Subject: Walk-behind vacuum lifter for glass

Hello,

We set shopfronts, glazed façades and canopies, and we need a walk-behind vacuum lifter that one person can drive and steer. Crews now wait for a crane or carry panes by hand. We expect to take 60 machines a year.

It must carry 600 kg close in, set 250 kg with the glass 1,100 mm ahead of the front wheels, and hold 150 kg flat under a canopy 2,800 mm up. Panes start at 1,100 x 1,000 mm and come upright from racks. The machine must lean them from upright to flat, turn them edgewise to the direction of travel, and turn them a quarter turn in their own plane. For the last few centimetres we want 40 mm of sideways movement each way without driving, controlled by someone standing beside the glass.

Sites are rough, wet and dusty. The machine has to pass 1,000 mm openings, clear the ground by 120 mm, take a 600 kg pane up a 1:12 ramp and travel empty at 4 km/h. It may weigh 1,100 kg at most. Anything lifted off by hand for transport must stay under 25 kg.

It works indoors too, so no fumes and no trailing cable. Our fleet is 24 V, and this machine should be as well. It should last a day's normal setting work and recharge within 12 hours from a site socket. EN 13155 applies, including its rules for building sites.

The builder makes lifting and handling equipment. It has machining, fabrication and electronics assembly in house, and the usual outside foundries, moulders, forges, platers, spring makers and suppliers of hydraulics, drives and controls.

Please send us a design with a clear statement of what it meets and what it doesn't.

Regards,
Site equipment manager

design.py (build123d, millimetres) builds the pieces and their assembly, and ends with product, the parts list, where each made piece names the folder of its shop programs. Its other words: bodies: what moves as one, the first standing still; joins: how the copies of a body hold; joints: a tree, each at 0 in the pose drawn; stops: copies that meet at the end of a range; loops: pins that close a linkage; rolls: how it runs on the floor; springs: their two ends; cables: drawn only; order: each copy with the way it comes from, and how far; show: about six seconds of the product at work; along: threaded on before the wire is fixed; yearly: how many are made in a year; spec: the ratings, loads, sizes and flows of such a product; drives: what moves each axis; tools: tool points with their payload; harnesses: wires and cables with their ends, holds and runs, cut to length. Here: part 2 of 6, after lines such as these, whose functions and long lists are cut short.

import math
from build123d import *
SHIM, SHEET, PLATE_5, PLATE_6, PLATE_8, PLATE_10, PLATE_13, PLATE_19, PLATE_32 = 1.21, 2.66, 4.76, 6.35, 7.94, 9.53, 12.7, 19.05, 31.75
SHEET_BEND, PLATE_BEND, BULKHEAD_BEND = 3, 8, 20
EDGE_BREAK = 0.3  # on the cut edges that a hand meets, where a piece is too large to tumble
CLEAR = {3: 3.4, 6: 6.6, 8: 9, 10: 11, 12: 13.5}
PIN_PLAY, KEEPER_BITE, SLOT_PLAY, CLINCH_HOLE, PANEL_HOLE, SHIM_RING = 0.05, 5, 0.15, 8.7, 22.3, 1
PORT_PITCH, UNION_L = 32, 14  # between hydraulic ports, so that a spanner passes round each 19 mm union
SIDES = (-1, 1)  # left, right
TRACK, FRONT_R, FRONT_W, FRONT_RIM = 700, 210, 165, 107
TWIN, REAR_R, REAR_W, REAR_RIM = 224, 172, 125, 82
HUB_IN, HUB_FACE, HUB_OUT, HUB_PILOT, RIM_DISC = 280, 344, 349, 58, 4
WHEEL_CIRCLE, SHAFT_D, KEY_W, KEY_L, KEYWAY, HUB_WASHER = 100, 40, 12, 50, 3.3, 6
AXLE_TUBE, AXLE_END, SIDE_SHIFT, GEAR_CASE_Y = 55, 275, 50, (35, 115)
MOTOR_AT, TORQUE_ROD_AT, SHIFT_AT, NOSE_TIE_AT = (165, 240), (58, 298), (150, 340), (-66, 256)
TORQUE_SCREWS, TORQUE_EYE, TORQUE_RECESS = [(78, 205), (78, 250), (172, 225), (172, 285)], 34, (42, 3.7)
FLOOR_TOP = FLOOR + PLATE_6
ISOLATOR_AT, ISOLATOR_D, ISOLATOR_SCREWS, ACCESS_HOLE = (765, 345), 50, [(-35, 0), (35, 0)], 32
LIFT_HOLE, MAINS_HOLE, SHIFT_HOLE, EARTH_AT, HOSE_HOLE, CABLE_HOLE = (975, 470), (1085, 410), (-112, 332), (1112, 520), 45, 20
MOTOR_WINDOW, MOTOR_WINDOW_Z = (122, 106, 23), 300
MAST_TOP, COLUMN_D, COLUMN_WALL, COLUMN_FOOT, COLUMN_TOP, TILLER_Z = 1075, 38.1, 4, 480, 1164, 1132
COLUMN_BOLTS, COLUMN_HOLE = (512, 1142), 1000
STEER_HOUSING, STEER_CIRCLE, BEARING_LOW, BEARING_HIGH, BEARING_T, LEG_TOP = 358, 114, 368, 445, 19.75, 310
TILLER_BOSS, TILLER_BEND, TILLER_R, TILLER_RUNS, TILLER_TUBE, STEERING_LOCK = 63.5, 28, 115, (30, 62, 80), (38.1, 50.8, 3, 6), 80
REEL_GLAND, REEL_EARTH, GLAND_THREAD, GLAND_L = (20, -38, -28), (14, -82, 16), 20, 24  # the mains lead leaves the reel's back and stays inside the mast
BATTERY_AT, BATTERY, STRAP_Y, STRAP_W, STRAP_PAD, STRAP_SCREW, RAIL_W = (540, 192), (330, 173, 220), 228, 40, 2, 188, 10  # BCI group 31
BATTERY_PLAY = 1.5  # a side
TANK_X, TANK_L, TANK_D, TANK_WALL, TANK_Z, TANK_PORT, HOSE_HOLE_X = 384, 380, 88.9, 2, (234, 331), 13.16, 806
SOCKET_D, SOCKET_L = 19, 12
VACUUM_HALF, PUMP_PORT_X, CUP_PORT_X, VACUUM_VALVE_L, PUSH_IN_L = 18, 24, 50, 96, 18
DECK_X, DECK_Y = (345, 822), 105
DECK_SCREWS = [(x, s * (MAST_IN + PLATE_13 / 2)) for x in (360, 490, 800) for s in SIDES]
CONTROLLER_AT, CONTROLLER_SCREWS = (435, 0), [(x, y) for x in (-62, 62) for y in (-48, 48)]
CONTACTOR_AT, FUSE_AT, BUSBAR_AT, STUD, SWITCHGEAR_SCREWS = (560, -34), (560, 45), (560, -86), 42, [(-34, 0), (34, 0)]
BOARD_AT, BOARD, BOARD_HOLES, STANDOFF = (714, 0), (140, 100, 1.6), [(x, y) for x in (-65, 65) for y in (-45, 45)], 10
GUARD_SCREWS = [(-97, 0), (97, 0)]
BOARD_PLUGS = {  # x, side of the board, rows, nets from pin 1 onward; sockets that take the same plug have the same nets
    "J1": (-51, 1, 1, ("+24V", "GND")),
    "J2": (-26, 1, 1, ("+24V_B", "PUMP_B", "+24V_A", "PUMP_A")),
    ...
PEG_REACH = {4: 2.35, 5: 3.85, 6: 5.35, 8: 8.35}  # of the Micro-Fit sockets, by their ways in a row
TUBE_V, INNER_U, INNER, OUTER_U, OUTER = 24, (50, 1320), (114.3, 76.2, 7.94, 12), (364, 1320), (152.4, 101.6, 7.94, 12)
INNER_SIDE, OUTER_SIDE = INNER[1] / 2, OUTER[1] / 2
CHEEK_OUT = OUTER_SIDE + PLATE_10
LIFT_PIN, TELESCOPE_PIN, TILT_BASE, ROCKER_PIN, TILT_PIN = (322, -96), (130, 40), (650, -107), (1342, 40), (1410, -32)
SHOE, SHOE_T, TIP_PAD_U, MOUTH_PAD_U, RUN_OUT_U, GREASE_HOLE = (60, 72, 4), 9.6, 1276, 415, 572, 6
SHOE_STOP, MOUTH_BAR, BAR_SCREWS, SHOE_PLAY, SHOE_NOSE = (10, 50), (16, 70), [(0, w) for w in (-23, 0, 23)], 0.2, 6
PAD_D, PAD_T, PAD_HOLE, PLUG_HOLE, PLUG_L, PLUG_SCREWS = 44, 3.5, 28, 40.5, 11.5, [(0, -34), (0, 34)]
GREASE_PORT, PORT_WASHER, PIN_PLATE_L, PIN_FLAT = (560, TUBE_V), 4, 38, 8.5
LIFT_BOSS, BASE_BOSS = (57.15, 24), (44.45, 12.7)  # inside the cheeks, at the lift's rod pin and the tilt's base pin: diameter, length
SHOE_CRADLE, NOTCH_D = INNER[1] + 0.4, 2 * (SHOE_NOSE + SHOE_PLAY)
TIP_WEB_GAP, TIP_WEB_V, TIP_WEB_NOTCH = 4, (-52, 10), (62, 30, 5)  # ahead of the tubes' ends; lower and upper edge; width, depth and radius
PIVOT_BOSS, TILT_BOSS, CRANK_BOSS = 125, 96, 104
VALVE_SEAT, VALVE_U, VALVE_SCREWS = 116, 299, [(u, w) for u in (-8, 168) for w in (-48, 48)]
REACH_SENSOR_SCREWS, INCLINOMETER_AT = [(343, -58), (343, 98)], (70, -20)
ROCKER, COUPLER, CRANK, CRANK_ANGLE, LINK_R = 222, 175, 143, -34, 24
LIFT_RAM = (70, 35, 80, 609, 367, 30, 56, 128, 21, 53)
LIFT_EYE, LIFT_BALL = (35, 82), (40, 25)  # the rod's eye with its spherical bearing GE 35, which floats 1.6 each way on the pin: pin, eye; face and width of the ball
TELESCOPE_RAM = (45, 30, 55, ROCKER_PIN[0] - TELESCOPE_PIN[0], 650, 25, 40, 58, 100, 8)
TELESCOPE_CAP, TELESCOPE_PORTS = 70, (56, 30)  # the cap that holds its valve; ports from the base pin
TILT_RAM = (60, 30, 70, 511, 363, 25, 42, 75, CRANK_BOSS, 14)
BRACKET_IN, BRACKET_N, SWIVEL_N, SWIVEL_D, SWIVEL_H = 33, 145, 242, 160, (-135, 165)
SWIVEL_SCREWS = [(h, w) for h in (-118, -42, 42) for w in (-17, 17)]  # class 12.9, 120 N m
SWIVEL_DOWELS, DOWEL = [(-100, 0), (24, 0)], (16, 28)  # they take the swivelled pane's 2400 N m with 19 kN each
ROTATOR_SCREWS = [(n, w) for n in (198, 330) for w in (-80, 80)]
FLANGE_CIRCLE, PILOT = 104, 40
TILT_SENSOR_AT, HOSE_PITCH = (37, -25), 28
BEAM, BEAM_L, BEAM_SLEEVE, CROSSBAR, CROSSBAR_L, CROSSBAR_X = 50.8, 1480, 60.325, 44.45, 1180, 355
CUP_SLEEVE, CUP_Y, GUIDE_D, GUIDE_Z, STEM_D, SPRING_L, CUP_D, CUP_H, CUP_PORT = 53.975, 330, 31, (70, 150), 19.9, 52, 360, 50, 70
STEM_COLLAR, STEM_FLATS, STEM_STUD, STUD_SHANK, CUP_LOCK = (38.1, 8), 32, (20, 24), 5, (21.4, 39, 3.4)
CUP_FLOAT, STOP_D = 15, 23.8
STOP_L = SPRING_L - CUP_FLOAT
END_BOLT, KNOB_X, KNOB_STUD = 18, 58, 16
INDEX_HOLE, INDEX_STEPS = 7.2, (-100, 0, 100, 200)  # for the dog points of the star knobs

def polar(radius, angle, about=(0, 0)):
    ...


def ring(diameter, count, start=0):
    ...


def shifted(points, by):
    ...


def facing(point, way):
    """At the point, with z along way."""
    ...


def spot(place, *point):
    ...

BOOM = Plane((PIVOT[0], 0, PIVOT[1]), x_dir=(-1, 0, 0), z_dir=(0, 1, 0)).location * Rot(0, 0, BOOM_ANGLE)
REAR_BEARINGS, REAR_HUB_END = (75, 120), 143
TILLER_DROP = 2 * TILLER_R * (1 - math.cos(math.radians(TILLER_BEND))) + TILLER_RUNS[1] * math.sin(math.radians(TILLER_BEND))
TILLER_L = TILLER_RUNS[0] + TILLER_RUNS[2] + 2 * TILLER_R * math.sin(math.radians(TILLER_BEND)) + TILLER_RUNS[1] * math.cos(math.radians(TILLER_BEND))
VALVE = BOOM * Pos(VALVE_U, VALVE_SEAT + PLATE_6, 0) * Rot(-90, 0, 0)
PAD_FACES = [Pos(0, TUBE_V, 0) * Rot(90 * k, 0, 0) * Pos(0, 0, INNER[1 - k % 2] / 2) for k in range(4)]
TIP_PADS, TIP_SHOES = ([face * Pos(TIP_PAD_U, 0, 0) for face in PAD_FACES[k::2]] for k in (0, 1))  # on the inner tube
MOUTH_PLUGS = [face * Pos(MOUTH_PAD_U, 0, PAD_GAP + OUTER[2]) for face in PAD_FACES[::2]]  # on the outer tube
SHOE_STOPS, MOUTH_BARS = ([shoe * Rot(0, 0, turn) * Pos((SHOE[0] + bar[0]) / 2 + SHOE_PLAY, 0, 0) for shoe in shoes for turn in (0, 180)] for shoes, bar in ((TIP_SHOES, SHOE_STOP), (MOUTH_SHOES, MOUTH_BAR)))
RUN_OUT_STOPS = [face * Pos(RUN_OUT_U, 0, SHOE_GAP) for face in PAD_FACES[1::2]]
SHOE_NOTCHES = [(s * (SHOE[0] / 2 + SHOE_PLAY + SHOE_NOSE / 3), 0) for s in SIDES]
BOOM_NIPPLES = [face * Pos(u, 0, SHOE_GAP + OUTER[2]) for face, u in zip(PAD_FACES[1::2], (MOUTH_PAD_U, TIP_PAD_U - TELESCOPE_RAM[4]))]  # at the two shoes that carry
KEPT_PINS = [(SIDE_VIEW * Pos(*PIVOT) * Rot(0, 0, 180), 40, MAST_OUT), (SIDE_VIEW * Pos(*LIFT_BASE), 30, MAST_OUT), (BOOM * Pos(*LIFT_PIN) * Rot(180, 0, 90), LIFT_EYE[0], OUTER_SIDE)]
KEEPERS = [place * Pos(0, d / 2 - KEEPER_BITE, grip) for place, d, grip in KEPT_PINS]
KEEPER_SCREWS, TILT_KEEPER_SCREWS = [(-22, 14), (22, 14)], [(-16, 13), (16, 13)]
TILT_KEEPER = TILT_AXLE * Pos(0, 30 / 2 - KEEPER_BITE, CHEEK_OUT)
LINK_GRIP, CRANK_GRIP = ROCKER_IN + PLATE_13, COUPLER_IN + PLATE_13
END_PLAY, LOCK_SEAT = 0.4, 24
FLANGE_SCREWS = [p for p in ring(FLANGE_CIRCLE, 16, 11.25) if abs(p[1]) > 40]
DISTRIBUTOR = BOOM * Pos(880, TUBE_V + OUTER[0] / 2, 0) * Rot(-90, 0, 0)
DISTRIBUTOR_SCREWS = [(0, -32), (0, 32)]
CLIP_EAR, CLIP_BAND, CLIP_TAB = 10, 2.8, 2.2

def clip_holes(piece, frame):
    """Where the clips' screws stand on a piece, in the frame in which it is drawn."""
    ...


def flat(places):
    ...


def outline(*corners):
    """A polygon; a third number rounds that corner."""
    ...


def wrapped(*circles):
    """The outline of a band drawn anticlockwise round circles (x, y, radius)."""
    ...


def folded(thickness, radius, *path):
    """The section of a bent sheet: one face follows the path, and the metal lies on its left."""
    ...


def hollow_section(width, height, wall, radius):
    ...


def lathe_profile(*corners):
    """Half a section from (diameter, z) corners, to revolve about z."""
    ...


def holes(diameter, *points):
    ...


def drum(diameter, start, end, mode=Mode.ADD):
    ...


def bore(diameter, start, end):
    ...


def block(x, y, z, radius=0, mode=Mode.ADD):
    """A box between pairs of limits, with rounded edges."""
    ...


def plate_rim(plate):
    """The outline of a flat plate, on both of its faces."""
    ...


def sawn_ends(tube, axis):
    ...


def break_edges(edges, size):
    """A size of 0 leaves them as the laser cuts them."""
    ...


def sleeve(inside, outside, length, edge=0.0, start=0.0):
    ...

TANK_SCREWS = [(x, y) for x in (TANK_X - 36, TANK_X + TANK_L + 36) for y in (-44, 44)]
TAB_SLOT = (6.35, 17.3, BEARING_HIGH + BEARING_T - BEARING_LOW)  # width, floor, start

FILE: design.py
def make_bearing_spacer():
    return sleeve(25.4, 31, REAR_BEARINGS[1] - REAR_BEARINGS[0] - 15)


def make_steering_column():
    with BuildPart() as column:
        with BuildSketch():
            Circle(COLUMN_D / 2)
            Circle(COLUMN_D / 2 - COLUMN_WALL, mode=Mode.SUBTRACT)
        extrude(amount=COLUMN_TOP - COLUMN_FOOT)
        low, high = (z - COLUMN_FOOT for z in COLUMN_BOLTS)
        bore(10.2, (-20, 0, low), (20, 0, low))
        bore(10.2, (0, -20, high), (0, 20, high))
        for z in (COLUMN_HOLE, TILLER_Z - 5):
            bore(CABLE_HOLE, (0, 0, z - COLUMN_FOOT), (20, 0, z - COLUMN_FOOT))  # tiller cable
    return column.part


def make_column_bush():
    with BuildPart() as bush:
        revolve(lathe_profile((COLUMN_D + 0.3, -16), (42.5, -16), (44.08, -14), (44.08, 0), (54, 0), (54, 11.5), (COLUMN_D + 0.3, 11.5)), Axis.Z)
    return bush.part


def make_tiller_boss():
    with BuildPart() as boss:
        Box(TILLER_BOSS, TILLER_BOSS, 64)
        Hole(38.5 / 2)
        bore(10.2, (0, -40, COLUMN_BOLTS[1] - TILLER_Z), (0, 40, COLUMN_BOLTS[1] - TILLER_Z))
        bore(CABLE_HOLE, (0, 0, -5), (40, 0, -5))  # tiller cable
    return boss.part


def make_tiller_arm():
    lead = TILLER_R * math.tan(math.radians(TILLER_BEND / 2))
    with BuildPart() as arm:
        with BuildLine(Plane.XZ):
            FilletPolyline((0, 0), (TILLER_RUNS[0] + lead, 0), (TILLER_L - TILLER_RUNS[2] - lead, -TILLER_DROP), (TILLER_L, -TILLER_DROP), radius=TILLER_R)
        with BuildSketch(Plane.ZY):
            add(hollow_section(*TILLER_TUBE))
        sweep()
        bore(10.2, (TILLER_L - 22, -30, -TILLER_DROP), (TILLER_L - 22, 30, -TILLER_DROP))
    return arm.part


def make_tiller_spacer():  # keeps the bolt from crushing the tube
    return sleeve(*SPACERS[10], TILLER_TUBE[1] - 2 * TILLER_TUBE[2] - BENT_TUBE_PLAY)


SPACERS, SPACER_PLAY, BENT_TUBE_PLAY = {8: (8.7, 12.7), 10: (10.287, 14.287)}, 0.3, 0.8  # bore and outside of the tube for each bolt


# Under the hood

def hat_strap(half, height, screw, width):
    with BuildPart() as strap:
        with BuildSketch(Plane.XZ):
            add(folded(SHEET, SHEET_BEND, (-screw - 11, 0), (-half, 0), (-half, height), (half, height), (half, 0), (screw + 11, 0)))
        extrude(amount=width / 2, both=True)
        with Locations((-screw, 0), (screw, 0)):
            Hole(7.5 / 2)
    return strap.part


def make_battery_strap():
    return hat_strap(BATTERY[0] / 2 + BATTERY_PLAY, BATTERY[2] + STRAP_PAD, STRAP_SCREW, STRAP_W)


def make_battery_rail():
    with BuildPart() as rail:
        with BuildSketch():
            RectangleRounded(260, RAIL_W, 3)
        extrude(amount=PLATE_10)
    return rail.part


def make_board_guard():
    return hat_strap(BOARD[0] / 2 + 6, 48, GUARD_SCREWS[1][0], BOARD[1])


def make_tank_tube():
    return sleeve(TANK_D - 2 * TANK_WALL, TANK_D, TANK_L)


def make_tank_end():  # holes for G1/4 weld sockets: valves behind, plugs in front
    with BuildPart() as end:
        with BuildSketch(Plane.XZ):
            add(folded(PLATE_5, 5, (0, 210), (0, 0), (48, 0)))
        extrude(amount=54, both=True)
        for z in TANK_Z:
            bore(SOCKET_D + 0.2, (0, 0, z - FLOOR_TOP), (PLATE_5, 0, z - FLOOR_TOP))
        for x, y in TANK_SCREWS[:2]:
            bore(7.5, (TANK_X - x, y, 0), (TANK_X - x, y, PLATE_5))
    return end.part


DECK_UNIT_SCREWS = [*shifted(CONTROLLER_SCREWS, CONTROLLER_AT), *[p for at in (CONTACTOR_AT, FUSE_AT, BUSBAR_AT) for p in shifted(SWITCHGEAR_SCREWS, at)]]


def make_deck():
    with BuildPart() as deck:
        with BuildSketch():
            with Locations((sum(DECK_X) / 2, 0)):
                RectangleRounded(DECK_X[1] - DECK_X[0], 2 * DECK_Y, 8)
            with Locations((DECK_X[0], 0)):
                RectangleRounded(36, 72, 8, mode=Mode.SUBTRACT)  # motor cables
            holes(7.5, *DECK_SCREWS)
            holes(CLINCH_HOLE, *DECK_UNIT_SCREWS, *shifted(GUARD_SCREWS, BOARD_AT))
            holes(3, *shifted(BOARD_HOLES, BOARD_AT))
        extrude(amount=SHEET)
    return deck.part


def make_logic_board():
    with BuildPart() as board:
        with BuildSketch():
            Rectangle(*BOARD[:2])
            holes(3.2, *BOARD_HOLES)
            for x, side, rows, pins in list(BOARD_PLUGS.values())[1:]:  # pegs of the Micro-Fit sockets
                holes(3, *[(x + peg, side * (BOARD[1] / 2 - 4.6)) for peg in {s * PEG_REACH.get(len(pins) // rows, 0) for s in SIDES}])
        extrude(amount=BOARD[2])
    return board.part


# Boom

def boom_tube(section, span):
    with BuildPart() as tube:
        with BuildSketch(Plane.YZ.offset(span[0])):
            with Locations((TUBE_V, 0)):
                add(hollow_section(*section))
        extrude(amount=span[1] - span[0])
        chamfer(sawn_ends(tube, Axis.X), EDGE_BREAK)
    return tube.part


def wall_holes(diameter, *places):
    with Locations(*places):
        Cylinder(diameter / 2, 20, mode=Mode.SUBTRACT)


def make_inner_boom():
    with BuildPart() as tube:
        add(boom_tube(INNER, INNER_U))
        with Locations(TELESCOPE_PIN):
            Hole(26 / 2)
        wall_holes(PAD_HOLE, *TIP_PADS)
        wall_holes(50, PAD_FACES[3] * Pos(TELESCOPE_PIN[0] + sum(TELESCOPE_PORTS) / 2, 0))  # a socket reaches both fittings of the telescope
    return tube.part


def make_outer_boom():
    with BuildPart() as tube:
        add(boom_tube(OUTER, OUTER_U))
        with Locations(GREASE_PORT):  # the side pads' tracks are greased through it
            Hole(8)
        wall_holes(PLUG_HOLE, *MOUTH_PLUGS)
        wall_holes(8, *[plug * Pos(*p) for plug in MOUTH_PLUGS for p in PLUG_SCREWS])
        wall_holes(8.5, *[bar * Pos(*p) for bar in MOUTH_BARS + RUN_OUT_STOPS for p in BAR_SCREWS])
        wall_holes(6, *BOOM_NIPPLES, *clip_holes("Outer boom", BOOM), *[BOOM.inverse() * DISTRIBUTOR * Pos(*p) for p in DISTRIBUTOR_SCREWS])
    return tube.part


def make_root_cheek(edge=EDGE_BREAK):
    with BuildPart() as cheek:
        with BuildSketch():
            add(outline((-46, -38, 35), (179, -116, 80), (358, -140, 32), (358, -42, 8), (290, -10, 12), (290, 50, 12), (358, 82, 8), (358, VALVE_SEAT), (240, VALVE_SEAT, 20), (-46, 38, 35)))
            holes(62.4, (0, 0))
            holes(LIFT_EYE[0], LIFT_PIN)
            holes(25, TELESCOPE_PIN)
            holes(8, *[tuple(spot(BOOM.inverse() * KEEPERS[2], *p)[:2]) for p in KEEPER_SCREWS])
            holes(6, *REACH_SENSOR_SCREWS, *shifted(INCLINOMETER_SCREWS, INCLINOMETER_AT), *flat(clip_holes("Root cheek", BOOM)))
        extrude(amount=PLATE_13)
        break_edges(plate_rim(cheek), edge)
    return cheek.part


INCLINOMETER_SCREWS = [(28, -18), (28, 18)]


def make_pivot_boss():
    return sleeve(44, 62, PIVOT_BOSS, 1, -PIVOT_BOSS / 2)


def make_lift_pin_boss():  # bored in line with the cheeks
    return sleeve(LIFT_EYE[0], *LIFT_BOSS)


def make_base_pin_boss():  # reamed in line with the cheeks
    return sleeve(25, *BASE_BOSS)


def make_valve_plate():
    with BuildPart() as seat:
        with BuildSketch():
            with Locations((40, 0)):
                RectangleRounded(278, 116, 8)
            with Locations((MOUTH_PAD_U - VALVE_U, 0)):
                RectangleRounded(98, 66, 6, mode=Mode.SUBTRACT)  # over the screws of the mouth bars
            holes(6, *VALVE_SCREWS, *flat(clip_holes("Valve plate", VALVE)))
        extrude(amount=PLATE_6)
    return seat.part


def make_sleeve_cheek():
    with BuildPart() as cheek:
        with BuildSketch():
            add(outline((475, -36, 8), (590, -36, 20), (620, -138, 28), (682, -138, 28), (712, -36, 20), (775, -36, 6), (775, -15, 6), (600, 104, 20), (475, 104, 12)))
            holes(25, TILT_BASE)
            holes(8, polar(PIN_PLATE_L, 90, TILT_BASE))
            holes(16, GREASE_PORT)  # tapped in line with the tube
            holes(6, *flat(clip_holes("Sleeve cheek", BOOM)))
        extrude(amount=PLATE_10)
    return cheek.part


def make_tip_cheek():
    with BuildPart() as cheek:
        with BuildSketch():
            add(wrapped((1245, -24, 10), (*TILT_PIN, 42), (1348, 52, 36), (1245, 64, 10)))
            holes(30, TILT_PIN)
            holes(25, ROCKER_PIN)
            holes(6, *flat(BOOM.inverse() * TILT_KEEPER * Pos(*p) for p in TILT_KEEPER_SCREWS))
        extrude(amount=PLATE_10)
    return cheek.part


def make_tip_web():  # fillet-welded between the tip cheeks, it keeps the tube's end square under a swivelled pane; the telescope's cap goes in through the notch
    (low, high), (width, depth, radius) = TIP_WEB_V, TIP_WEB_NOTCH
    with BuildPart() as web:
        with BuildSketch():
            with Locations((0, high)):
                Rectangle(OUTER[1], high - low, align=(Align.CENTER, Align.MAX))
                RectangleRounded(width, 2 * depth, radius, mode=Mode.SUBTRACT)
        extrude(amount=PLATE_13)
    return web.part


def make_wear_pad():  # its spigot sits in the inner tube's side, over shim rings
    with BuildPart() as pad:
        revolve(lathe_profile((0, -8), (PAD_HOLE - 1.2, -8), (PAD_HOLE - 0.2, -7.5), (PAD_HOLE - 0.2, 0), (PAD_D, 0), (PAD_D, PAD_T - 1), (PAD_D - 2, PAD_T), (0, PAD_T)), Axis.Z)
    return pad.part


def make_wear_plug():  # goes through the outer tube's side; shim rings under its cover set it
    return sleeve(0, PLUG_HOLE - 0.3, PLUG_L, 0.8)


def flat_bar(size, thickness, *drilled, nose=0):
    """drilled: a diameter and its points; the nose keys a shoe and its shim sideways."""
    with BuildPart() as bar:
        with BuildSketch() as flat:
            RectangleRounded(*size, 2)
            if nose:
                with Locations((nose / 3 - size[0] / 2, 0)):
                    Circle(nose)
                fillet(flat.vertices().sort_by_distance((-size[0] / 2, 0, 0))[:2], 1)
            for diameter, points in drilled:
                holes(diameter, *points)
        extrude(amount=thickness)
    return bar.part


def make_plug_cover():
    return flat_bar((50, 92), PLATE_5, (CLEAR[8], PLUG_SCREWS))


def make_shoe_stop():  # welded across the inner tube at both ends of a shoe
    return flat_bar(SHOE_STOP, PLATE_8, nose=SHOE_NOSE)


def make_mouth_bar():  # screwed into the outer tube at both ends of a shoe
    return flat_bar(MOUTH_BAR, PLATE_8, (8, BAR_SCREWS), nose=SHOE_NOSE)


def make_tip_shim():  # the fitter takes the gauge, up to 2.66, that leaves 0.3 of play in the tubes at hand
    return flat_bar((SHOE[0], SHOE_STOP[1]), SHIM, (NOTCH_D, SHOE_NOTCHES))


def make_mouth_shim():  # chosen like the tip's
    return flat_bar(SHOE[:2], SHIM, (NOTCH_D, SHOE_NOTCHES), (GREASE_HOLE + 4, [(0, 0)]))


def make_run_out_stop():  # screwed into the outer tube above and below; 6 past the stroke each meets a shoe stop, on a face of 4.8 x 46
    return flat_bar(MOUTH_BAR, PLATE_8, (8, BAR_SCREWS))


def make_pin_plate():  # its D-hole sits on the pin's flat: the pin neither turns nor walks
    with BuildPart() as plate:
        with BuildSketch():
            add(wrapped((0, 0, 23), (PIN_PLATE_L, 0, 13)))
            holes(25.5, (0, 0))
            with Locations((PIN_FLAT + SLOT_PLAY, 0)):
                Rectangle(6, 22, align=(Align.MIN, Align.CENTER))
            holes(CLEAR[8], (PIN_PLATE_L, 0))
        extrude(amount=PLATE_5)
    return plate.part


def make_wear_shoe():  # cradles the inner tube's corners, so that the load goes into the webs; it may wear by 2.8
    length, width, lip = SHOE
    with BuildPart() as shoe:
        with BuildSketch(Plane.YZ):
            with Locations((0, -lip)):
                Rectangle(width, lip + SHOE_T, align=(Align.CENTER, Align.MIN))
            RectangleRounded(SHOE_CRADLE, INNER[0], INNER[3], align=(Align.CENTER, Align.MAX), mode=Mode.SUBTRACT)
        extrude(amount=length / 2, both=True)
        Hole(GREASE_HOLE / 2)
        with Locations(*SHOE_NOTCHES):
            Hole(NOTCH_D / 2)
    return shoe.part


def kept_pin(diameter, grip, keeper=PLATE_6, proud=14):
    """A pin with a slot for a keeper plate after DIN 15058."""
    with BuildPart() as pin:
        add(sleeve(0, diameter - PIN_PLAY, 2 * grip + proud + 2, 1, -grip - 2))
        block((-diameter, diameter), (diameter / 2 - KEEPER_BITE - SLOT_PLAY, diameter), (grip - SLOT_PLAY, grip + keeper + SLOT_PLAY), mode=Mode.SUBTRACT)
    return pin.part


def make_pivot_pin():
    return kept_pin(*KEPT_PINS[0][1:])


def make_lift_base_pin():
    return kept_pin(*KEPT_PINS[1][1:])


def make_lift_rod_pin():
    return kept_pin(*KEPT_PINS[2][1:])


def make_keeper_plate():
    with BuildPart() as keeper:
        with BuildSketch():
            RectangleRounded(70, 28, 3, align=(Align.CENTER, Align.MIN))
            holes(CLEAR[8], *KEEPER_SCREWS)
        extrude(amount=PLATE_6)
    return keeper.part


def make_tilt_keeper():  # thin, as the rocker passes over it
    with BuildPart() as keeper:
        with BuildSketch():
            RectangleRounded(52, 23, 3, align=(Align.CENTER, Align.MIN))
            holes(CLEAR[6], *TILT_KEEPER_SCREWS)
        extrude(amount=PLATE_5)
    return keeper.part


GROOVES = {25: (23.9, 1.3), 34: (32.3, 1.6)}  # DIN 471: diameter, width


def clipped_pin(diameter, grip):
    root, width = GROOVES[diameter]
    d, inner = diameter - PIN_PLAY, grip + END_PLAY
    half = [(0, inner + 4), (d - 1.6, inner + 4), (d, inner + 3.2), (d, inner + width), (root, inner + width), (root, inner), (d, inner)]
    with BuildPart() as pin:
        revolve(lathe_profile(*[(a, -z) for a, z in half], *half[::-1]), Axis.Z)
    return pin.part


def make_telescope_pin():  # shim rings, 0 to 2 under each circlip, take up the weldment's width
    return clipped_pin(25, OUTER_SIDE + SHIM_RING)


BASE_PIN_FLAT = (CHEEK_OUT - 0.45, CHEEK_OUT + PLATE_5 + 2)  # shoulder, end: the plates seat on a coated weldment that is 1 too narrow or 3 too wide


def make_tilt_base_pin():
    shoulder, end = BASE_PIN_FLAT
    with BuildPart() as pin:
        add(sleeve(0, 25 - PIN_PLAY, 2 * end, 1, -end))
        for span in ((-end, -shoulder), (shoulder, end)):
            block((-25, 25), (PIN_FLAT, 25), span, mode=Mode.SUBTRACT)
    return pin.part


def make_tilt_pin():
    return kept_pin(30, CHEEK_OUT, PLATE_5, 8)


def make_link_pin():  # shimmed like the telescope pin; a screw in the telescope's rod eye enters its hole and keeps it from turning
    with BuildPart() as pin:
        add(clipped_pin(25, LINK_GRIP + SHIM_RING))
        bore(8.5, (25, 0, 0), (7.5, 0, 0))
    return pin.part


def make_knee_pin():  # it lies in bushes only
    return clipped_pin(25, LINK_GRIP)


def make_crank_pin():
    return clipped_pin(25, CRANK_GRIP)


def make_rocker_washer():
    return sleeve(25.5, 44, PLATE_5)


# Head

def tilt_link(length, root_radius):
    with BuildPart() as link:
        with BuildSketch():
            add(wrapped((0, 0, root_radius), (length, 0, LINK_R)))
            holes(28, (0, 0), (length, 0))
            holes(13, *[(length / 2 + k * 36, 0) for k in (-1, 0, 1)])
        extrude(amount=PLATE_13)
    return link.part


def make_rocker():
    return tilt_link(ROCKER, 32)


def make_coupler():
    return tilt_link(COUPLER, LINK_R)


def make_head_cheek():
    with BuildPart() as cheek:
        with BuildSketch():
            add(outline((-38, 34, 36), (-38, -22, 36), (100, -124, 25), (BRACKET_N, -124), (BRACKET_N, 50)))
            holes(50.4, (0, 0))
            holes(37.4, polar(CRANK, CRANK_ANGLE))
            holes(52, (102, -14))
            holes(6, *shifted(INCLINOMETER_SCREWS, TILT_SENSOR_AT))
        extrude(amount=PLATE_13)
    return cheek.part


def make_head_base():
    with BuildPart() as base:
        with BuildSketch():
            with Locations((-37, 0)):
                RectangleRounded(194, 108, 8)
            holes(CLEAR[12], *SWIVEL_SCREWS)
            holes(DOWEL[0], *SWIVEL_DOWELS)
        extrude(amount=PLATE_13)
    return base.part


def make_tilt_boss():
    return sleeve(34, 50, TILT_BOSS, 1, -TILT_BOSS / 2)


def make_crank_boss():
    return sleeve(25, 37, CRANK_BOSS, 1, -CRANK_BOSS / 2)


def make_wrist_adapter():
    with BuildPart() as adapter:
        with BuildSketch():
            add(outline((-87, -62, 18), (-60, -96, 12), (106, -96, 12), (106, 96, 12), (-60, 96, 12), (-87, 62, 18)))  # the cut corners pass over the boom
            holes(CLEAR[12], *ring(FLANGE_CIRCLE, 8, 22.5))
            holes(PILOT, (0, 0))  # pilot of the swivel flange
            holes(12, *shifted(ROTATOR_SCREWS, (-SWIVEL_N, 0)))
        extrude(amount=PLATE_19)
    return adapter.part


# Cup frame

def make_frame_flange():
    with BuildPart() as flange:
        with BuildSketch():
            Circle(76)
            holes(CLEAR[12], *FLANGE_SCREWS)
            holes(PILOT, (0, 0))  # pilot of the rotator's flange
        extrude(amount=PLATE_13)
    return flange.part


COLLAR_R, COLLAR_T = 64, 5
COLLAR_ARC = 2 * math.degrees(math.acos(BEAM / 2 / COLLAR_R))


def make_hub_collar():
    with BuildPart() as collar:
        with BuildSketch(Plane.XZ):
            with Locations((COLLAR_R, 0)):
                Rectangle(COLLAR_T, BEAM, align=Align.MIN)
        revolve(axis=Axis.Z, revolution_arc=COLLAR_ARC)
    return collar.part


BEAM_TUBE, CROSSBAR_TUBE = (BEAM, BEAM, 4.8, 8), (CROSSBAR, CROSSBAR, 3.2, 6)
BEAM_SLEEVE_TUBE, CUP_SLEEVE_TUBE = (BEAM_SLEEVE, BEAM_SLEEVE, 3.96, 8), (CUP_SLEEVE, CUP_SLEEVE, 3.96, 8)  # telescoping tube without an inner seam, 0.8 of play a side


def make_main_beam():
    with BuildPart() as beam:
        extrude(Plane.YZ * hollow_section(*BEAM_TUBE), BEAM_L / 2, both=True)
        chamfer(sawn_ends(beam, Axis.X), EDGE_BREAK)
        for s in SIDES:
            bore(CLEAR[8], (s * (BEAM_L / 2 - END_BOLT), -BEAM, 0), (s * (BEAM_L / 2 - END_BOLT), BEAM, 0))
            for x in (s * (CROSSBAR_X + KNOB_X + step) for step in INDEX_STEPS):
                bore(INDEX_HOLE, (x, 0, 0), (x, s * BEAM, 0))
    return beam.part


def make_crossbar():
    with BuildPart() as bar:
        extrude(Plane.XZ * hollow_section(*CROSSBAR_TUBE), CROSSBAR_L / 2, both=True)
        chamfer(sawn_ends(bar, Axis.Y), EDGE_BREAK)
        with Locations(*[(0, s * (CROSSBAR_L / 2 - END_BOLT)) for s in SIDES]):
            Hole(CLEAR[8] / 2)
        for y in (s * (CUP_Y + step) for s in SIDES for step in INDEX_STEPS):
            bore(INDEX_HOLE, (0, y, 0), (0, y, -CROSSBAR))
    return bar.part


def make_beam_spacer():
    return sleeve(*SPACERS[8], BEAM - 2 * BEAM_TUBE[2] - SPACER_PLAY)


def make_crossbar_spacer():
    return sleeve(*SPACERS[8], CROSSBAR - 2 * CROSSBAR_TUBE[2] - SPACER_PLAY)


def make_beam_sleeve():
    with BuildPart() as tube:
        extrude(Plane.YZ.offset(-40) * hollow_section(*BEAM_SLEEVE_TUBE), 120)
        bore(10, (KNOB_X, 0, 0), (KNOB_X, BEAM, 0))
    return tube.part


def make_gusset():
    with BuildPart() as gusset:
        with BuildSketch():
            add(outline((-70, -42, 10), (70, -42, 10), (130, 32, 6), (130, 62, 6), (-130, 62, 6), (-130, 32, 6)))
            RectangleRounded(BEAM_SLEEVE + 0.4, BEAM_SLEEVE + 0.4, 8, mode=Mode.SUBTRACT)
        extrude(amount=PLATE_5)
    return gusset.part


def make_cup_sleeve():
    with BuildPart() as tube:
        extrude(Plane.XZ * hollow_section(*CUP_SLEEVE_TUBE), 35, both=True)
        bore(10, (0, 0, 0), (0, 0, -CUP_SLEEVE))
    return tube.part


def make_stem_guide():
    return sleeve(STEM_D + 0.1, GUIDE_D, GUIDE_Z[1] - GUIDE_Z[0], 0.5)


STEM_L = GUIDE_Z[1] - GUIDE_Z[0] + 2 * SPRING_L


def make_stop_sleeve():
    return sleeve(16.2, STOP_D, STOP_L)


def make_cup_stem():  # from quenched and tempered bar; a spanner on the flats draws the collar onto the cup's lock washer with 180 N m, so that the M20 stud isn't bent
    (collar, height), (stud, length) = STEM_COLLAR, STEM_STUD
    seat = STEM_L + height
    tip = seat + CUP_LOCK[2] + length
    with BuildPart() as stem:
        revolve(lathe_profile((0, -26), (13, -26), (16, -24.5), (16, STOP_L), (STEM_D, STOP_L), (STEM_D, STEM_L - STOP_L), (STOP_D, STEM_L - STOP_L), (STOP_D, STEM_L),
                              (collar, STEM_L), (collar, seat), (stud, seat), (stud, tip - 2), (stud - 4, tip), (0, tip)), Axis.Z)
        for span in ((-collar, -STEM_FLATS / 2), (STEM_FLATS / 2, collar)):
            block(span, (-collar, collar), (STEM_L, seat), mode=Mode.SUBTRACT)
    return stem.part


SPRING_D, SPRING_WIRE = 30, 2.8


def make_cup_spring():  # drawn as the coil's envelope
    return sleeve(SPRING_D - 2 * SPRING_WIRE, SPRING_D, SPRING_L)


# Standard parts

ACROSS_FLATS = {8: 13, 10: 16, 12: 18, 16: 24, 20: 30}


def hexagon(flats, start, height, mode=Mode.ADD):
    with BuildSketch(Plane.XY.offset(start)) as sketch:
        RegularPolygon(flats / 2, 6, major_radius=False)
    extrude(sketch.sketch, height, mode=mode)


def cap_screw(d, length):
    head, key = {3: (5.5, 2.5), 6: (10, 5), 8: (13, 6), 10: (16, 8), 12: (18, 10)}[d]
    with BuildPart() as screw:
        revolve(lathe_profile((0, -length), (d, -length), (d, 0), (head, 0), (head, 0.9 * d), (head - 0.2 * d, d), (0, d)), Axis.Z)
        hexagon(key, 0.45 * d, d, Mode.SUBTRACT)
    return screw.part


def button_screw(length):
    with BuildPart() as screw:
        revolve(lathe_profile((0, -length), (6, -length), (6, 0), (10.5, 0), (10.5, 0.5), (8.6, 2.3, 3), (4.8, 3.3), (0, 3.3)), Axis.Z)
        hexagon(4, 1.2, 3, Mode.SUBTRACT)
    return screw.part


def hex_bolt(d, length):
    with BuildPart() as bolt:
        drum(d, (0, 0, 0), (0, 0, -length))
        hexagon(ACROSS_FLATS[d], 0, {8: 5.3, 10: 6.4, 12: 7.5, 16: 10}[d])
    return bolt.part


def lock_nut(d):
    body, top = {8: (6.8, 9.2), 10: (8.4, 11.4), 12: (10.8, 14.4), 16: (14.8, 19.6), 20: (18, 24)}[d]
    with BuildPart() as nut:
        hexagon(ACROSS_FLATS[d], 0, body)
        drum(0.88 * ACROSS_FLATS[d], (0, 0, body), (0, 0, top))
        Hole(d / 2)
    return nut.part


def make_knob_nut():
    with BuildPart() as nut:
        hexagon(ACROSS_FLATS[10], 0, 8.4)
        Hole(10 / 2)
    return nut.part


def make_clinch_nut():
    with BuildPart() as nut:
        revolve(lathe_profile((6, -0.9), (CLINCH_HOLE, -0.9), (CLINCH_HOLE, 0), (11, 0), (11, 4), (6, 4)), Axis.Z)
    return nut.part


SPRING_PIN_D = 8  # nominal diameter: that of the drilled hole
SPRING_PIN_L = 60  # length
SPRING_PIN_WALL = 1.5  # wall thickness
SPRING_PIN_CHAMFER = 1.8  # length of the tapered ends
SPRING_PIN_SLOT = 0.96  # slot width, fitted


def make_spring_pin_pin():
    with BuildPart() as pin:
        with Locations((0, 0, -SPRING_PIN_L / 2)):
            Cylinder(SPRING_PIN_D / 2, SPRING_PIN_L)
            chamfer(pin.edges().filter_by(GeomType.CIRCLE), SPRING_PIN_CHAMFER, 0.5 * SPRING_PIN_WALL)
            Cylinder(SPRING_PIN_D / 2 - SPRING_PIN_WALL, SPRING_PIN_L, mode=Mode.SUBTRACT)
        with Locations((0, -SPRING_PIN_D / 2, -SPRING_PIN_L / 2)):
            Box(SPRING_PIN_SLOT, SPRING_PIN_D, SPRING_PIN_L, mode=Mode.SUBTRACT)
    return pin.part


GREASE_NIPPLE_D = 6  # thread, major diameter
GREASE_NIPPLE_DEEP = 5.5  # length of the thread
GREASE_NIPPLE_AF = 7  # hexagon, across flats
GREASE_NIPPLE_BODY = 3  # height of the hexagon
GREASE_NIPPLE_ANGLE = 0  # the head's lean from the thread's axis
GREASE_NIPPLE_Z = 3  # height at which the head's axis leaves the thread's

GREASE_NIPPLE_OUT = 0  # along the head's axis to its foot
GREASE_NIPPLE_HEAD = 6.5  # diameter of the head's bead, which the coupler grips


def make_grease_nipple_nipple():
    lean = math.radians(GREASE_NIPPLE_ANGLE)
    along = (math.sin(lean), 0, math.cos(lean))
    with BuildPart() as nipple:
        Cylinder(GREASE_NIPPLE_D / 2, GREASE_NIPPLE_DEEP, align=(Align.CENTER, Align.CENTER, Align.MAX))
        chamfer(nipple.edges().group_by(Axis.Z)[0], 0.6)
        with BuildSketch():
            RegularPolygon(GREASE_NIPPLE_AF / 2, 6, major_radius=False, rotation=30)  # a flat faces +x
        extrude(amount=GREASE_NIPPLE_BODY)
        with BuildSketch(Plane(origin=(0, 0, GREASE_NIPPLE_Z), x_dir=(along[2], 0, -along[0]), z_dir=(0, -1, 0))):  # half the head
            f = GREASE_NIPPLE_OUT
            Polygon((0, 0), (3, 0), (3, f), (2.45, f + 1.4), (2.45, f + 2.8), (GREASE_NIPPLE_HEAD / 2, f + 3.8), (GREASE_NIPPLE_HEAD / 2, f + 4.9), (1.6, f + 7.5), (0, f + 7.5), align=None)
        revolve(axis=Axis((0, 0, GREASE_NIPPLE_Z), along))
        with Locations(Plane(origin=(0, 0, GREASE_NIPPLE_Z), x_dir=(along[2], 0, -along[0]), z_dir=along).offset(GREASE_NIPPLE_OUT + 7.5)):
            Cylinder(1, 1, mode=Mode.SUBTRACT)
            with Locations((0, 0, -0.9)):
                Sphere(0.9)  # the ball that closes it
        with Locations((0, 0, -GREASE_NIPPLE_DEEP)):
            Cylinder(1.25, GREASE_NIPPLE_DEEP + GREASE_NIPPLE_Z, align=(Align.CENTER, Align.CENTER, Align.MIN), mode=Mode.SUBTRACT)
    return nipple.part


def make_access_plug():
    with BuildPart() as plug:
        revolve(lathe_profile((0, 0), (ACCESS_HOLE - 5, 0), (ACCESS_HOLE - 5, -PLATE_6 - 3), (ACCESS_HOLE + 2, -PLATE_6), (ACCESS_HOLE, -PLATE_6), (ACCESS_HOLE, 0), (ACCESS_HOLE + 6, 0), (ACCESS_HOLE + 6, 2, 1.5), (0, 2)), Axis.Z)
    return plug.part


def grommet(hole, panel):
    with BuildPart() as rubber:
        revolve(lathe_profile((hole - 5, -2, 1.5), (hole + 5, -2), (hole + 5, 0), (hole, 0), (hole, panel), (hole + 5, panel), (hole + 5, panel + 2), (hole - 5, panel + 2, 1.5)), Axis.Z)
    return rubber.part


def make_column_grommet():  # as it lies round the tube's wall
    inside = COLUMN_D - 2 * COLUMN_WALL
    with BuildPart() as rubber:
        drum(CABLE_HOLE + 4, (0, 0, 0), (COLUMN_D, 0, 0))
        add(sleeve(inside, COLUMN_D, 40, start=-20), mode=Mode.SUBTRACT)
        drum(CABLE_HOLE, (0, 0, 0), (COLUMN_D, 0, 0))
        add(sleeve(inside - 3, COLUMN_D + 3, 40, start=-20), mode=Mode.INTERSECT)
        bore(CABLE_HOLE - 4, (0, 0, 0), (COLUMN_D, 0, 0))
    return rubber.part


def make_edge_trim():
    with BuildPart() as trim:
        for reach, start, depth in ((5, -2, 2), (0, 0, PLATE_10), (5, PLATE_10, 2)):
            with BuildSketch(Plane.XY.offset(start)):
                add(hollow_section(MOTOR_WINDOW[0] + 2 * reach, MOTOR_WINDOW[1] + 2 * reach, reach + 3, MOTOR_WINDOW[2] + reach))
            extrude(amount=depth)
    return trim.part


def shoulder_screw(length):  # ISO 7379, 16 mm shoulder, M12; z = 0 under the shoulder
    with BuildPart() as screw:
        revolve(lathe_profile((0, -18), (12, -18), (12, 0), (15.97, 0), (15.97, length), (24, length), (24, length + 11), (0, length + 11)), Axis.Z)
        hexagon(8, length + 5, 6, Mode.SUBTRACT)
    return screw.part


def circlip(d):
    root, width = GROOVES[d]
    with BuildPart() as clip:
        with BuildSketch():
            with Locations((0, 0.6)):
                Circle(root / 2 + 2.8)
            with Locations((0, -root / 2 - 1.5)):
                RectangleRounded(13, 5.5, 1.5)
                Rectangle(4, 10, mode=Mode.SUBTRACT)
            holes(root, (0, 0))
        extrude(amount=width - 0.1)
    return clip.part


def flanged_bush(d, flange):
    with BuildPart() as bush:
        revolve(lathe_profile((d, -24), (d + 4, -24), (d + 4, 0), (flange, 0), (flange, 2), (d, 2)), Axis.Z)
    return bush.part


def make_taper_cup():
    with BuildPart() as cup:
        revolve(lathe_profile((64.7, 0), (80, 0, 1.5), (80, 16), (72.6, 16)), Axis.Z)
    return cup.part


def make_taper_cone():  # the rollers are drawn as their envelope
    with BuildPart() as cone:
        revolve(lathe_profile((40, 1.75), (51, 1.75), (51, 3.5), (65.85, 2.5), (72, 15), (56, 17), (56, BEARING_T), (40, BEARING_T, 1.5)), Axis.Z)
    return cone.part


def make_kingpin_nut():
    with BuildPart() as nut:
        revolve(lathe_profile((40, 0), (58, 0), (58, 6), (50, 9), (40, 9)), Axis.Z)
        with PolarLocations(29, 4):
            Box(5, 6, 20, mode=Mode.SUBTRACT)
    return nut.part


TAB_WASHER = 1.25


def make_tab_washer():  # MB 8; of its outer tabs only the one that is bent into the nut is drawn
    with BuildPart() as washer:
        add(sleeve(40.2, 56, TAB_WASHER))
        block((TAB_SLOT[1] + 0.2, 21), (-3, 3), (0, TAB_WASHER))
        block((26.7, 26.7 + TAB_WASHER), (-2.9, 2.9), (0, 6))
    return washer.part


def make_hub_key():
    with BuildPart() as key:
        with BuildSketch(Plane.YZ.offset(SHAFT_D / 2 - 5)):
            SlotOverall(KEY_L, KEY_W, rotation=90)
        extrude(amount=8)
    return key.part


def make_lock_pin():  # its sprung ball is left out
    with BuildPart() as pin:
        revolve(lathe_profile((0, -74.5), (8, -74.5), (10, -72.5), (10, 0), (16, 0), (16, 36), (30, 42, 4), (30, 60, 6), (0, 60)), Axis.Z)
    return pin.part


def make_star_knob():  # z = 0 at the root of the dog point
    with BuildPart() as knob:
        with BuildSketch(Plane.XY.offset(KNOB_STUD + 12)) as star:
            Circle(21)
            holes(12, *ring(46, 7))
            fillet(star.vertices(), 2)
        extrude(amount=13)
        drum(18, (0, 0, KNOB_STUD), (0, 0, KNOB_STUD + 12))
        drum(10, (0, 0, 0), (0, 0, KNOB_STUD))
        drum(7, (0, 0, 0), (0, 0, -5))
    return knob.part


def make_standoff():
    with BuildPart() as post:
        hexagon(5.5, 0, STANDOFF)
        drum(3, (0, 0, 0), (0, 0, -6))
        bore(3, (0, 0, STANDOFF), (0, 0, STANDOFF - 7))
    return post.part


def make_column_plug():  # its ribs, 31.5 when free, are drawn as a plain shank
    shank = COLUMN_D - 2 * COLUMN_WALL + 0.1
    with BuildPart() as plug:
        revolve(lathe_profile((0, 0), (26, 0), (26, -12), (shank, -12), (shank, 0), (COLUMN_D, 0), (COLUMN_D, 4, 2), (0, 4)), Axis.Z)
    return plug.part


def make_tank_plug():
    with BuildPart() as plug:
        hexagon(19, 0, 7)
        drum(TANK_PORT, (0, 0, 0), (0, 0, -SOCKET_L))
    return plug.part


def make_push_in_fitting():  # drawn with the bore of its hose
    with BuildPart() as fitting:
        revolve(lathe_profile((0, -9), (TANK_PORT, -9), (TANK_PORT, 0), (16, 0), (16, PUSH_IN_L, 1), (0, PUSH_IN_L)), Axis.Z)
        hexagon(17, 0, 7)
        Hole(7 / 2)
    return fitting.part


def make_mains_gland():
    with BuildPart() as gland:
        revolve(lathe_profile((0, -PLATE_13), (GLAND_THREAD, -PLATE_13), (GLAND_THREAD, 0), (22, 0), (22, GLAND_L, 4), (0, GLAND_L)), Axis.Z)
        hexagon(24, 0, 5)
        hexagon(24, 9, 9)
        Hole(11 / 2)
    return gland.part


def p_clip(d):
    """The bundle runs along x."""
    with BuildPart() as clip:
        with BuildSketch(Plane.YZ):
            Rectangle(d / 2 + CLIP_EAR + 7, CLIP_TAB, align=Align.MIN)
            with Locations((0, d / 2 + CLIP_BAND)):
                Circle(d / 2 + CLIP_BAND - 0.2)
                Circle(d / 2, mode=Mode.SUBTRACT)
        extrude(amount=7.5, both=True)
        with Locations((0, d / 2 + CLIP_EAR)):
            Hole(CLEAR[6] / 2)
    return clip.part


# Wheels and drive axle

def turf_tyre(radius, width, seat, blocks):
    w, crown = width / 2, 2 * radius
    half = [(crown - 28, 0.6 * w, 10), (radius + seat, w - 8, 40), (2 * seat, w - 24), (2 * seat, w - 13), (2 * seat + 30, w - 13), (radius + seat + 10, w + 2, 50), (crown - 14, w - 8, 16), (crown, 0.5 * w, 60)]
    with BuildPart() as tyre:
        revolve(lathe_profile(*half, *[(c[0], -c[1], *c[2:]) for c in half[::-1]]), Axis.Z)
        with BuildSketch(Plane.XZ):
            with Locations(*[(radius, k * w) for k in (-0.54, -0.18, 0.18, 0.54)]):
                Rectangle(10, 5)
        revolve(axis=Axis.Z, mode=Mode.SUBTRACT)
        sipe = extrude(Plane.XZ * outline((radius + 2, -w - 2), (radius + 2, w + 2), (radius - 30, w + 2), (radius - 16, w - 14), (radius - 6, 0.5 * w), (radius - 6, -0.5 * w), (radius - 16, 14 - w), (radius - 30, -w - 2)), 3, both=True, mode=Mode.PRIVATE)
        with PolarLocations(0, blocks, 180 / blocks):
            add(sipe, mode=Mode.SUBTRACT)
    return tyre.part


def rim_band(width, seat):
    w, d = width / 2 - 13, 2 * seat
    half = [(d - 24, 0.3 * w), (d, 0.55 * w), (d, w), (d + 30, w), (d + 32, w + 8, 2), (d + 22, w + 8, 2), (d + 18, w + 3), (d - 6, w + 3, 4), (d - 6, 0.55 * w + 2), (d - 30, 0.3 * w + 2)]
    return lathe_profile(*half, *[(c[0], -c[1], *c[2:]) for c in half[::-1]])


def make_front_rim():
    face = HUB_FACE - TRACK / 2
    with BuildPart() as rim:
        revolve(rim_band(FRONT_W, FRONT_RIM), Axis.Z)
        revolve(lathe_profile((HUB_PILOT + 0.3, face), (140, face), (160, face + 12), (2 * FRONT_RIM - 27, face + 12), (2 * FRONT_RIM - 27, face + 12 + RIM_DISC), (157, face + 12 + RIM_DISC), (137, face + RIM_DISC), (HUB_PILOT + 0.3, face + RIM_DISC)), Axis.Z)
        with Locations(*ring(WHEEL_CIRCLE, 5)):
            Hole(CLEAR[12] / 2)
        drum(9, (FRONT_RIM - 8, 0, 31), (FRONT_RIM - 26, 0, 58))  # valve
    return rim.part


def make_rear_rim():
    inner, outer, mouth = (y - TWIN / 2 for y in (*REAR_BEARINGS, REAR_HUB_END))
    seat = 51.985  # 52 M7 for two 6205 bearings
    disc = [(62, 6), (84, 6), (92, 12), (102, 12), (116, -2), (2 * REAR_RIM - 27, -2)]  # with a pressed ring
    with BuildPart() as rim:
        revolve(rim_band(REAR_W, REAR_RIM), Axis.Z)
        revolve(lathe_profile((seat, inner), (62, inner), *disc, *[(d, z + 5) for d, z in disc[::-1]], (62, mouth), (seat, mouth), (seat, outer), (46, outer), (46, inner + 15), (seat, inner + 15)), Axis.Z)
        drum(9, (REAR_RIM - 8, 0, 23), (REAR_RIM - 24, 0, 46))  # valve
    return rim.part


def make_dust_cap():
    with BuildPart() as cap:
        revolve(lathe_profile((50, -6), (51.2, -6), (52.04, -5), (52.04, 0), (57, 0), (57, 2), (52, 2), (50, 13, 7), (0, 15), (0, 14), (48, 12, 6), (50, 1)), Axis.Z)
    return cap.part


SHAFT_IN = 120


def make_transaxle_case():
    with BuildPart() as case:
        with BuildSketch(Plane.XZ.offset(-GEAR_CASE_Y[1])):
            add(wrapped((0, FRONT_R, 52), (*MOTOR_AT, 72)))
        extrude(amount=GEAR_CASE_Y[1] - GEAR_CASE_Y[0])
        drum(AXLE_TUBE, (0, -AXLE_END, FRONT_R), (0, AXLE_END, FRONT_R))
        for s in SIDES:
            bore(42.1, (0, s * SHAFT_IN, FRONT_R), (0, s * AXLE_END, FRONT_R))
            bore(47.1, (0, s * (AXLE_END - 25.1), FRONT_R), (0, s * (AXLE_END - 9.9), FRONT_R))
        for x, z in TORQUE_SCREWS:
            bore(10, (x, GEAR_CASE_Y[1], z), (x, GEAR_CASE_Y[1] - 22, z))
    return case.part


def make_traction_motor():  # with its brake
    with BuildPart() as motor:
        revolve(lathe_profile((0, 0), (140, 0), (140, 12), (132, 12), (132, 125), (136, 125), (136, 140, 4), (108, 140), (108, 175, 6), (0, 175)), Axis.Z)
        block((10, 43), (45, 84), (10, 60), 4)  # terminal box
    return motor.part


def make_half_shaft():
    with BuildPart() as shaft:
        revolve(lathe_profile((0, SHAFT_IN + 0.5), (42, SHAFT_IN + 0.5), (42, AXLE_END - 25), (47, AXLE_END - 25), (47, AXLE_END - 10), (42, AXLE_END - 10), (42, AXLE_END + 0.5), (53, AXLE_END + 0.5), (53, HUB_IN),
                              (SHAFT_D - 0.02, HUB_IN, 2), (SHAFT_D - 0.02, HUB_OUT - 2), (20, HUB_OUT - 2), (20, HUB_OUT + 34), (0, HUB_OUT + 34)), Axis.Z)
        with Locations((0, 0, (HUB_IN + HUB_OUT) / 2)):
            add(make_hub_key(), mode=Mode.SUBTRACT)
    return shaft.part


# Hydraulic cylinders and rotary actuators

RAM_BASE, RAM_PISTON, ACTUATOR_FLANGE = 12, 24, 19


def ram_barrel(size, cap=RAM_BASE):
    """Along x from the base pin, which lies along z."""
    inside, rod, tube, closed, stroke, pin, eye, width, _, bare = size
    neck = eye / 2 + 2
    front, chamber = closed - neck - bare, neck + cap + RAM_PISTON + stroke
    with BuildPart() as barrel:
        revolve(outline((neck, 0), (neck, tube / 2, 3), (front - 14, tube / 2), (front - 13, tube / 2 - 1), (front - 12, tube / 2), (front, tube / 2, 2), (front, rod / 2 + 0.05),
                        (chamber, rod / 2 + 0.05), (chamber, inside / 2), (neck + cap, inside / 2), (neck + cap, 0)), Axis.X)
        Cylinder(eye / 2, width)
        Box(neck + 1, 0.7 * eye, min(width, 0.6 * tube), align=(Align.MIN, Align.CENTER, Align.CENTER))
        Hole(pin / 2 + 0.02)
    return barrel.part


def ram_rod(size, cap=RAM_BASE, head=None):
    """head: pin and eye, where they differ from the base's."""
    inside, rod, _, closed, _, pin, eye, _, width, _ = size
    tail = eye / 2 + 2 + cap
    pin, eye = head or (pin, eye)
    with BuildPart() as part:
        drum(inside - 0.1, (tail, 0, 0), (tail + RAM_PISTON, 0, 0))
        drum(rod, (tail, 0, 0), (closed - eye / 2 - 2, 0, 0))
        drum(min(rod, width) - 2, (tail, 0, 0), (closed, 0, 0))
        with Locations((closed, 0, 0)):
            Cylinder(eye / 2, width)
            Hole(pin / 2 + 0.02)
    return part.part


def greased(body, x, radius, angle, z=0):
    """With a grease nipple on the eye that lies at x."""
    place = facing((*polar(radius + 1, angle, (x, 0)), z), (*polar(1, angle), 0))
    with BuildPart() as part:
        add(body)
        add(place * make_grease_nipple_nipple())
        drum(10, spot(place, 0, 0, -GREASE_NIPPLE_DEEP - 0.5), spot(place, 0, 0, 0))
        drum(4, spot(place, 0, 0, 0), spot(place, 0, 0, GREASE_NIPPLE_Z + 1))
    return part.part


def make_lift_barrel():
    return greased(ram_barrel(LIFT_RAM), 0, LIFT_RAM[6] / 2, 50, -52)


def make_lift_rod():
    closed, (pin, eye) = LIFT_RAM[3], LIFT_EYE
    with BuildPart() as rod:
        add(ram_rod(LIFT_RAM, head=LIFT_EYE))
        drum(LIFT_RAM[1], (closed - eye, 0, 0), (closed - eye / 2 + 6, 0, 0))
        with Locations((closed, 0, 0)):
            Cylinder(LIFT_BALL[0] / 2, LIFT_BALL[1])
            Hole(pin / 2 + 0.02)
    return greased(rod.part, closed, eye / 2, 125)


def make_tilt_barrel():
    return greased(ram_barrel(TILT_RAM), 0, TILT_RAM[6] / 2, 190)


def make_tilt_rod():
    return greased(ram_rod(TILT_RAM), TILT_RAM[3], TILT_RAM[6] / 2, -90)


def make_telescope_rod():
    closed = TELESCOPE_RAM[3]
    with BuildPart() as rod:
        add(ram_rod(TELESCOPE_RAM, TELESCOPE_CAP))
        drum(18, (closed + 15, 0, 0), (closed + LOCK_SEAT, 0, 0))
        bore(8, (closed, 0, 0), (closed + LOCK_SEAT, 0, 0))
    return rod.part


def cartridge(point, out, flats=22):
    """The head of a screw-in valve: hexagon, lock nut and adjuster."""
    with BuildPart() as head:
        hexagon(flats, 0, 10)
        drum(flats - 4, (0, 0, 10), (0, 0, 18))
        hexagon(13, 18, 5)
        drum(8, (0, 0, 23), (0, 0, 28))
    return facing(point, out) * head.part


def union_nut(point, out):
    with BuildPart() as nut:
        hexagon(19, 0, UNION_L)
    return facing(point, out) * nut.part


def make_telescope_barrel():  # both ports and the load-holding valve are in its cap, and a pipe leads to the rod side
    radius, face = TELESCOPE_RAM[2] / 2, TELESCOPE_RAM[6] / 2 + TELESCOPE_CAP
    rod_side = face + RAM_PISTON + TELESCOPE_RAM[4]
    with BuildPart() as barrel:
        add(ram_barrel(TELESCOPE_RAM, TELESCOPE_CAP))
        block((16, face), (-radius - 30, radius + 0.5), (-radius - 0.5, radius + 0.5), 2)
        add(cartridge((face, -radius - 15, 12), (1, 0, 0)))
        drum(10, (face, -radius - 10, -10), (rod_side, -radius - 10, -10))
        block((rod_side - 10, rod_side + 10), (-radius - 18, 4 - radius), (-18, 6), 2)
        for x in TELESCOPE_PORTS:
            bore(4, (x, radius + 1, 0), (x, radius - SOCKET_L, 0))  # G1/4 ports, drawn with the bore of their fittings
    return barrel.part


def make_lift_valve():
    wall = -LIFT_RAM[2] / 2
    with BuildPart() as valve:
        block((415, 500), (wall - 42, wall), (-28, 28), 2)
        add([cartridge((500, wall - 22, 0), (1, 0, 0)), cartridge((470, wall - 22, 28), (0, 0, 1), 19)])
        drum(16, (470, wall - 22, -28), (470, wall - 22, -40))  # emergency lowering screw with its knob: it lets the piston side off through an orifice
        drum(32, (470, wall - 22, -40), (470, wall - 22, -54))
        drum(12, (55, wall - 12, 0), (415, wall - 12, 0))  # pipe to the piston side
        add(union_nut((64, wall - 12, 0), (1, 0, 0)))
        block((40, 64), (wall - 24, wall), (-11, 11), 2)
        bore(TANK_PORT, spot(LOAD_PORT, 0, 0), spot(LOAD_PORT, 0, 0, -SOCKET_L - 2))
    return valve.part


LOAD_PORT = Pos(52, -LIFT_RAM[2] / 2 - 12, 11)


def make_load_sensor():  # G1/4, on the piston side of the lift cylinder
    with BuildPart() as sensor:
        drum(TANK_PORT, (0, 0, 0), (0, 0, -SOCKET_L))
        hexagon(19, 0, 8)
        drum(19, (0, 0, 8), (0, 0, 42))
    return sensor.part


TILT_PORTS = [((244 + s * PORT_PITCH / 2, 108, -73.5), (0, 1, 0)) for s in SIDES]


def make_tilt_valve():
    wall = -TILT_RAM[2] / 2
    with BuildPart() as valve:
        block((150, 275), (35, 108), (-90, -57), 2)
        for x, port in ((170, 55), (255, 415)):  # pipes to both ends of the barrel
            drum(12, (x, 36, -70), (x, 0, -70))
            block((x - 10, x + 10), (-10, 10), (-80, wall - 4), 2)
            drum(12, (x, 0, wall - 12), (port, 0, wall - 12))
            block((port - 10, port + 10), (-10, 10), (wall - 19, wall), 2)
            along = math.copysign(1, port - x)
            add([union_nut((x + 10 * along, 0, wall - 12), (along, 0, 0)), union_nut((port - 10 * along, 0, wall - 12), (-along, 0, 0)), union_nut((x, 35, -70), (0, -1, 0))])
        add([cartridge((150, 84, -73.5), (-1, 0, 0)), cartridge((275, 60, -73.5), (1, 0, 0)), *[union_nut(*port) for port in TILT_PORTS]])
    return valve.part


def actuator_case(diameter, length):
    """A helical rotary actuator; z = 0 is the face of its flange."""
    d, room = diameter, diameter - 44
    return lathe_profile((0, -length), (d - 24, -length), (d, 12 - length, 6), (d, 30 - length), (d - 3, 31.5 - length), (d, 33 - length), (d, -ACTUATOR_FLANGE - 0.5, 3),
                         (room - 16, -ACTUATOR_FLANGE - 0.5), (room - 16, -34), (room, -34), (room, 20 - length), (0, 20 - length))


def actuator_shaft(diameter, length, screws):
    room = diameter - 44.1
    with BuildPart() as shaft:
        revolve(lathe_profile((0, 20.1 - length), (room, 20.1 - length), (room, 45 - length), (0.6 * room, 45 - length), (0.6 * room, -55), (room, -55), (room, -34.1), (room - 16, -34.1),
                              (room - 16, -ACTUATOR_FLANGE), (130, -ACTUATOR_FLANGE), (130, 0), (PILOT - 0.1, 0), (PILOT - 0.1, 4), (PILOT - 2, 5), (0, 5)), Axis.Z)
        for x, y in screws:
            bore(12, (x, y, 0), (x, y, -ACTUATOR_FLANGE))
    return shaft.part
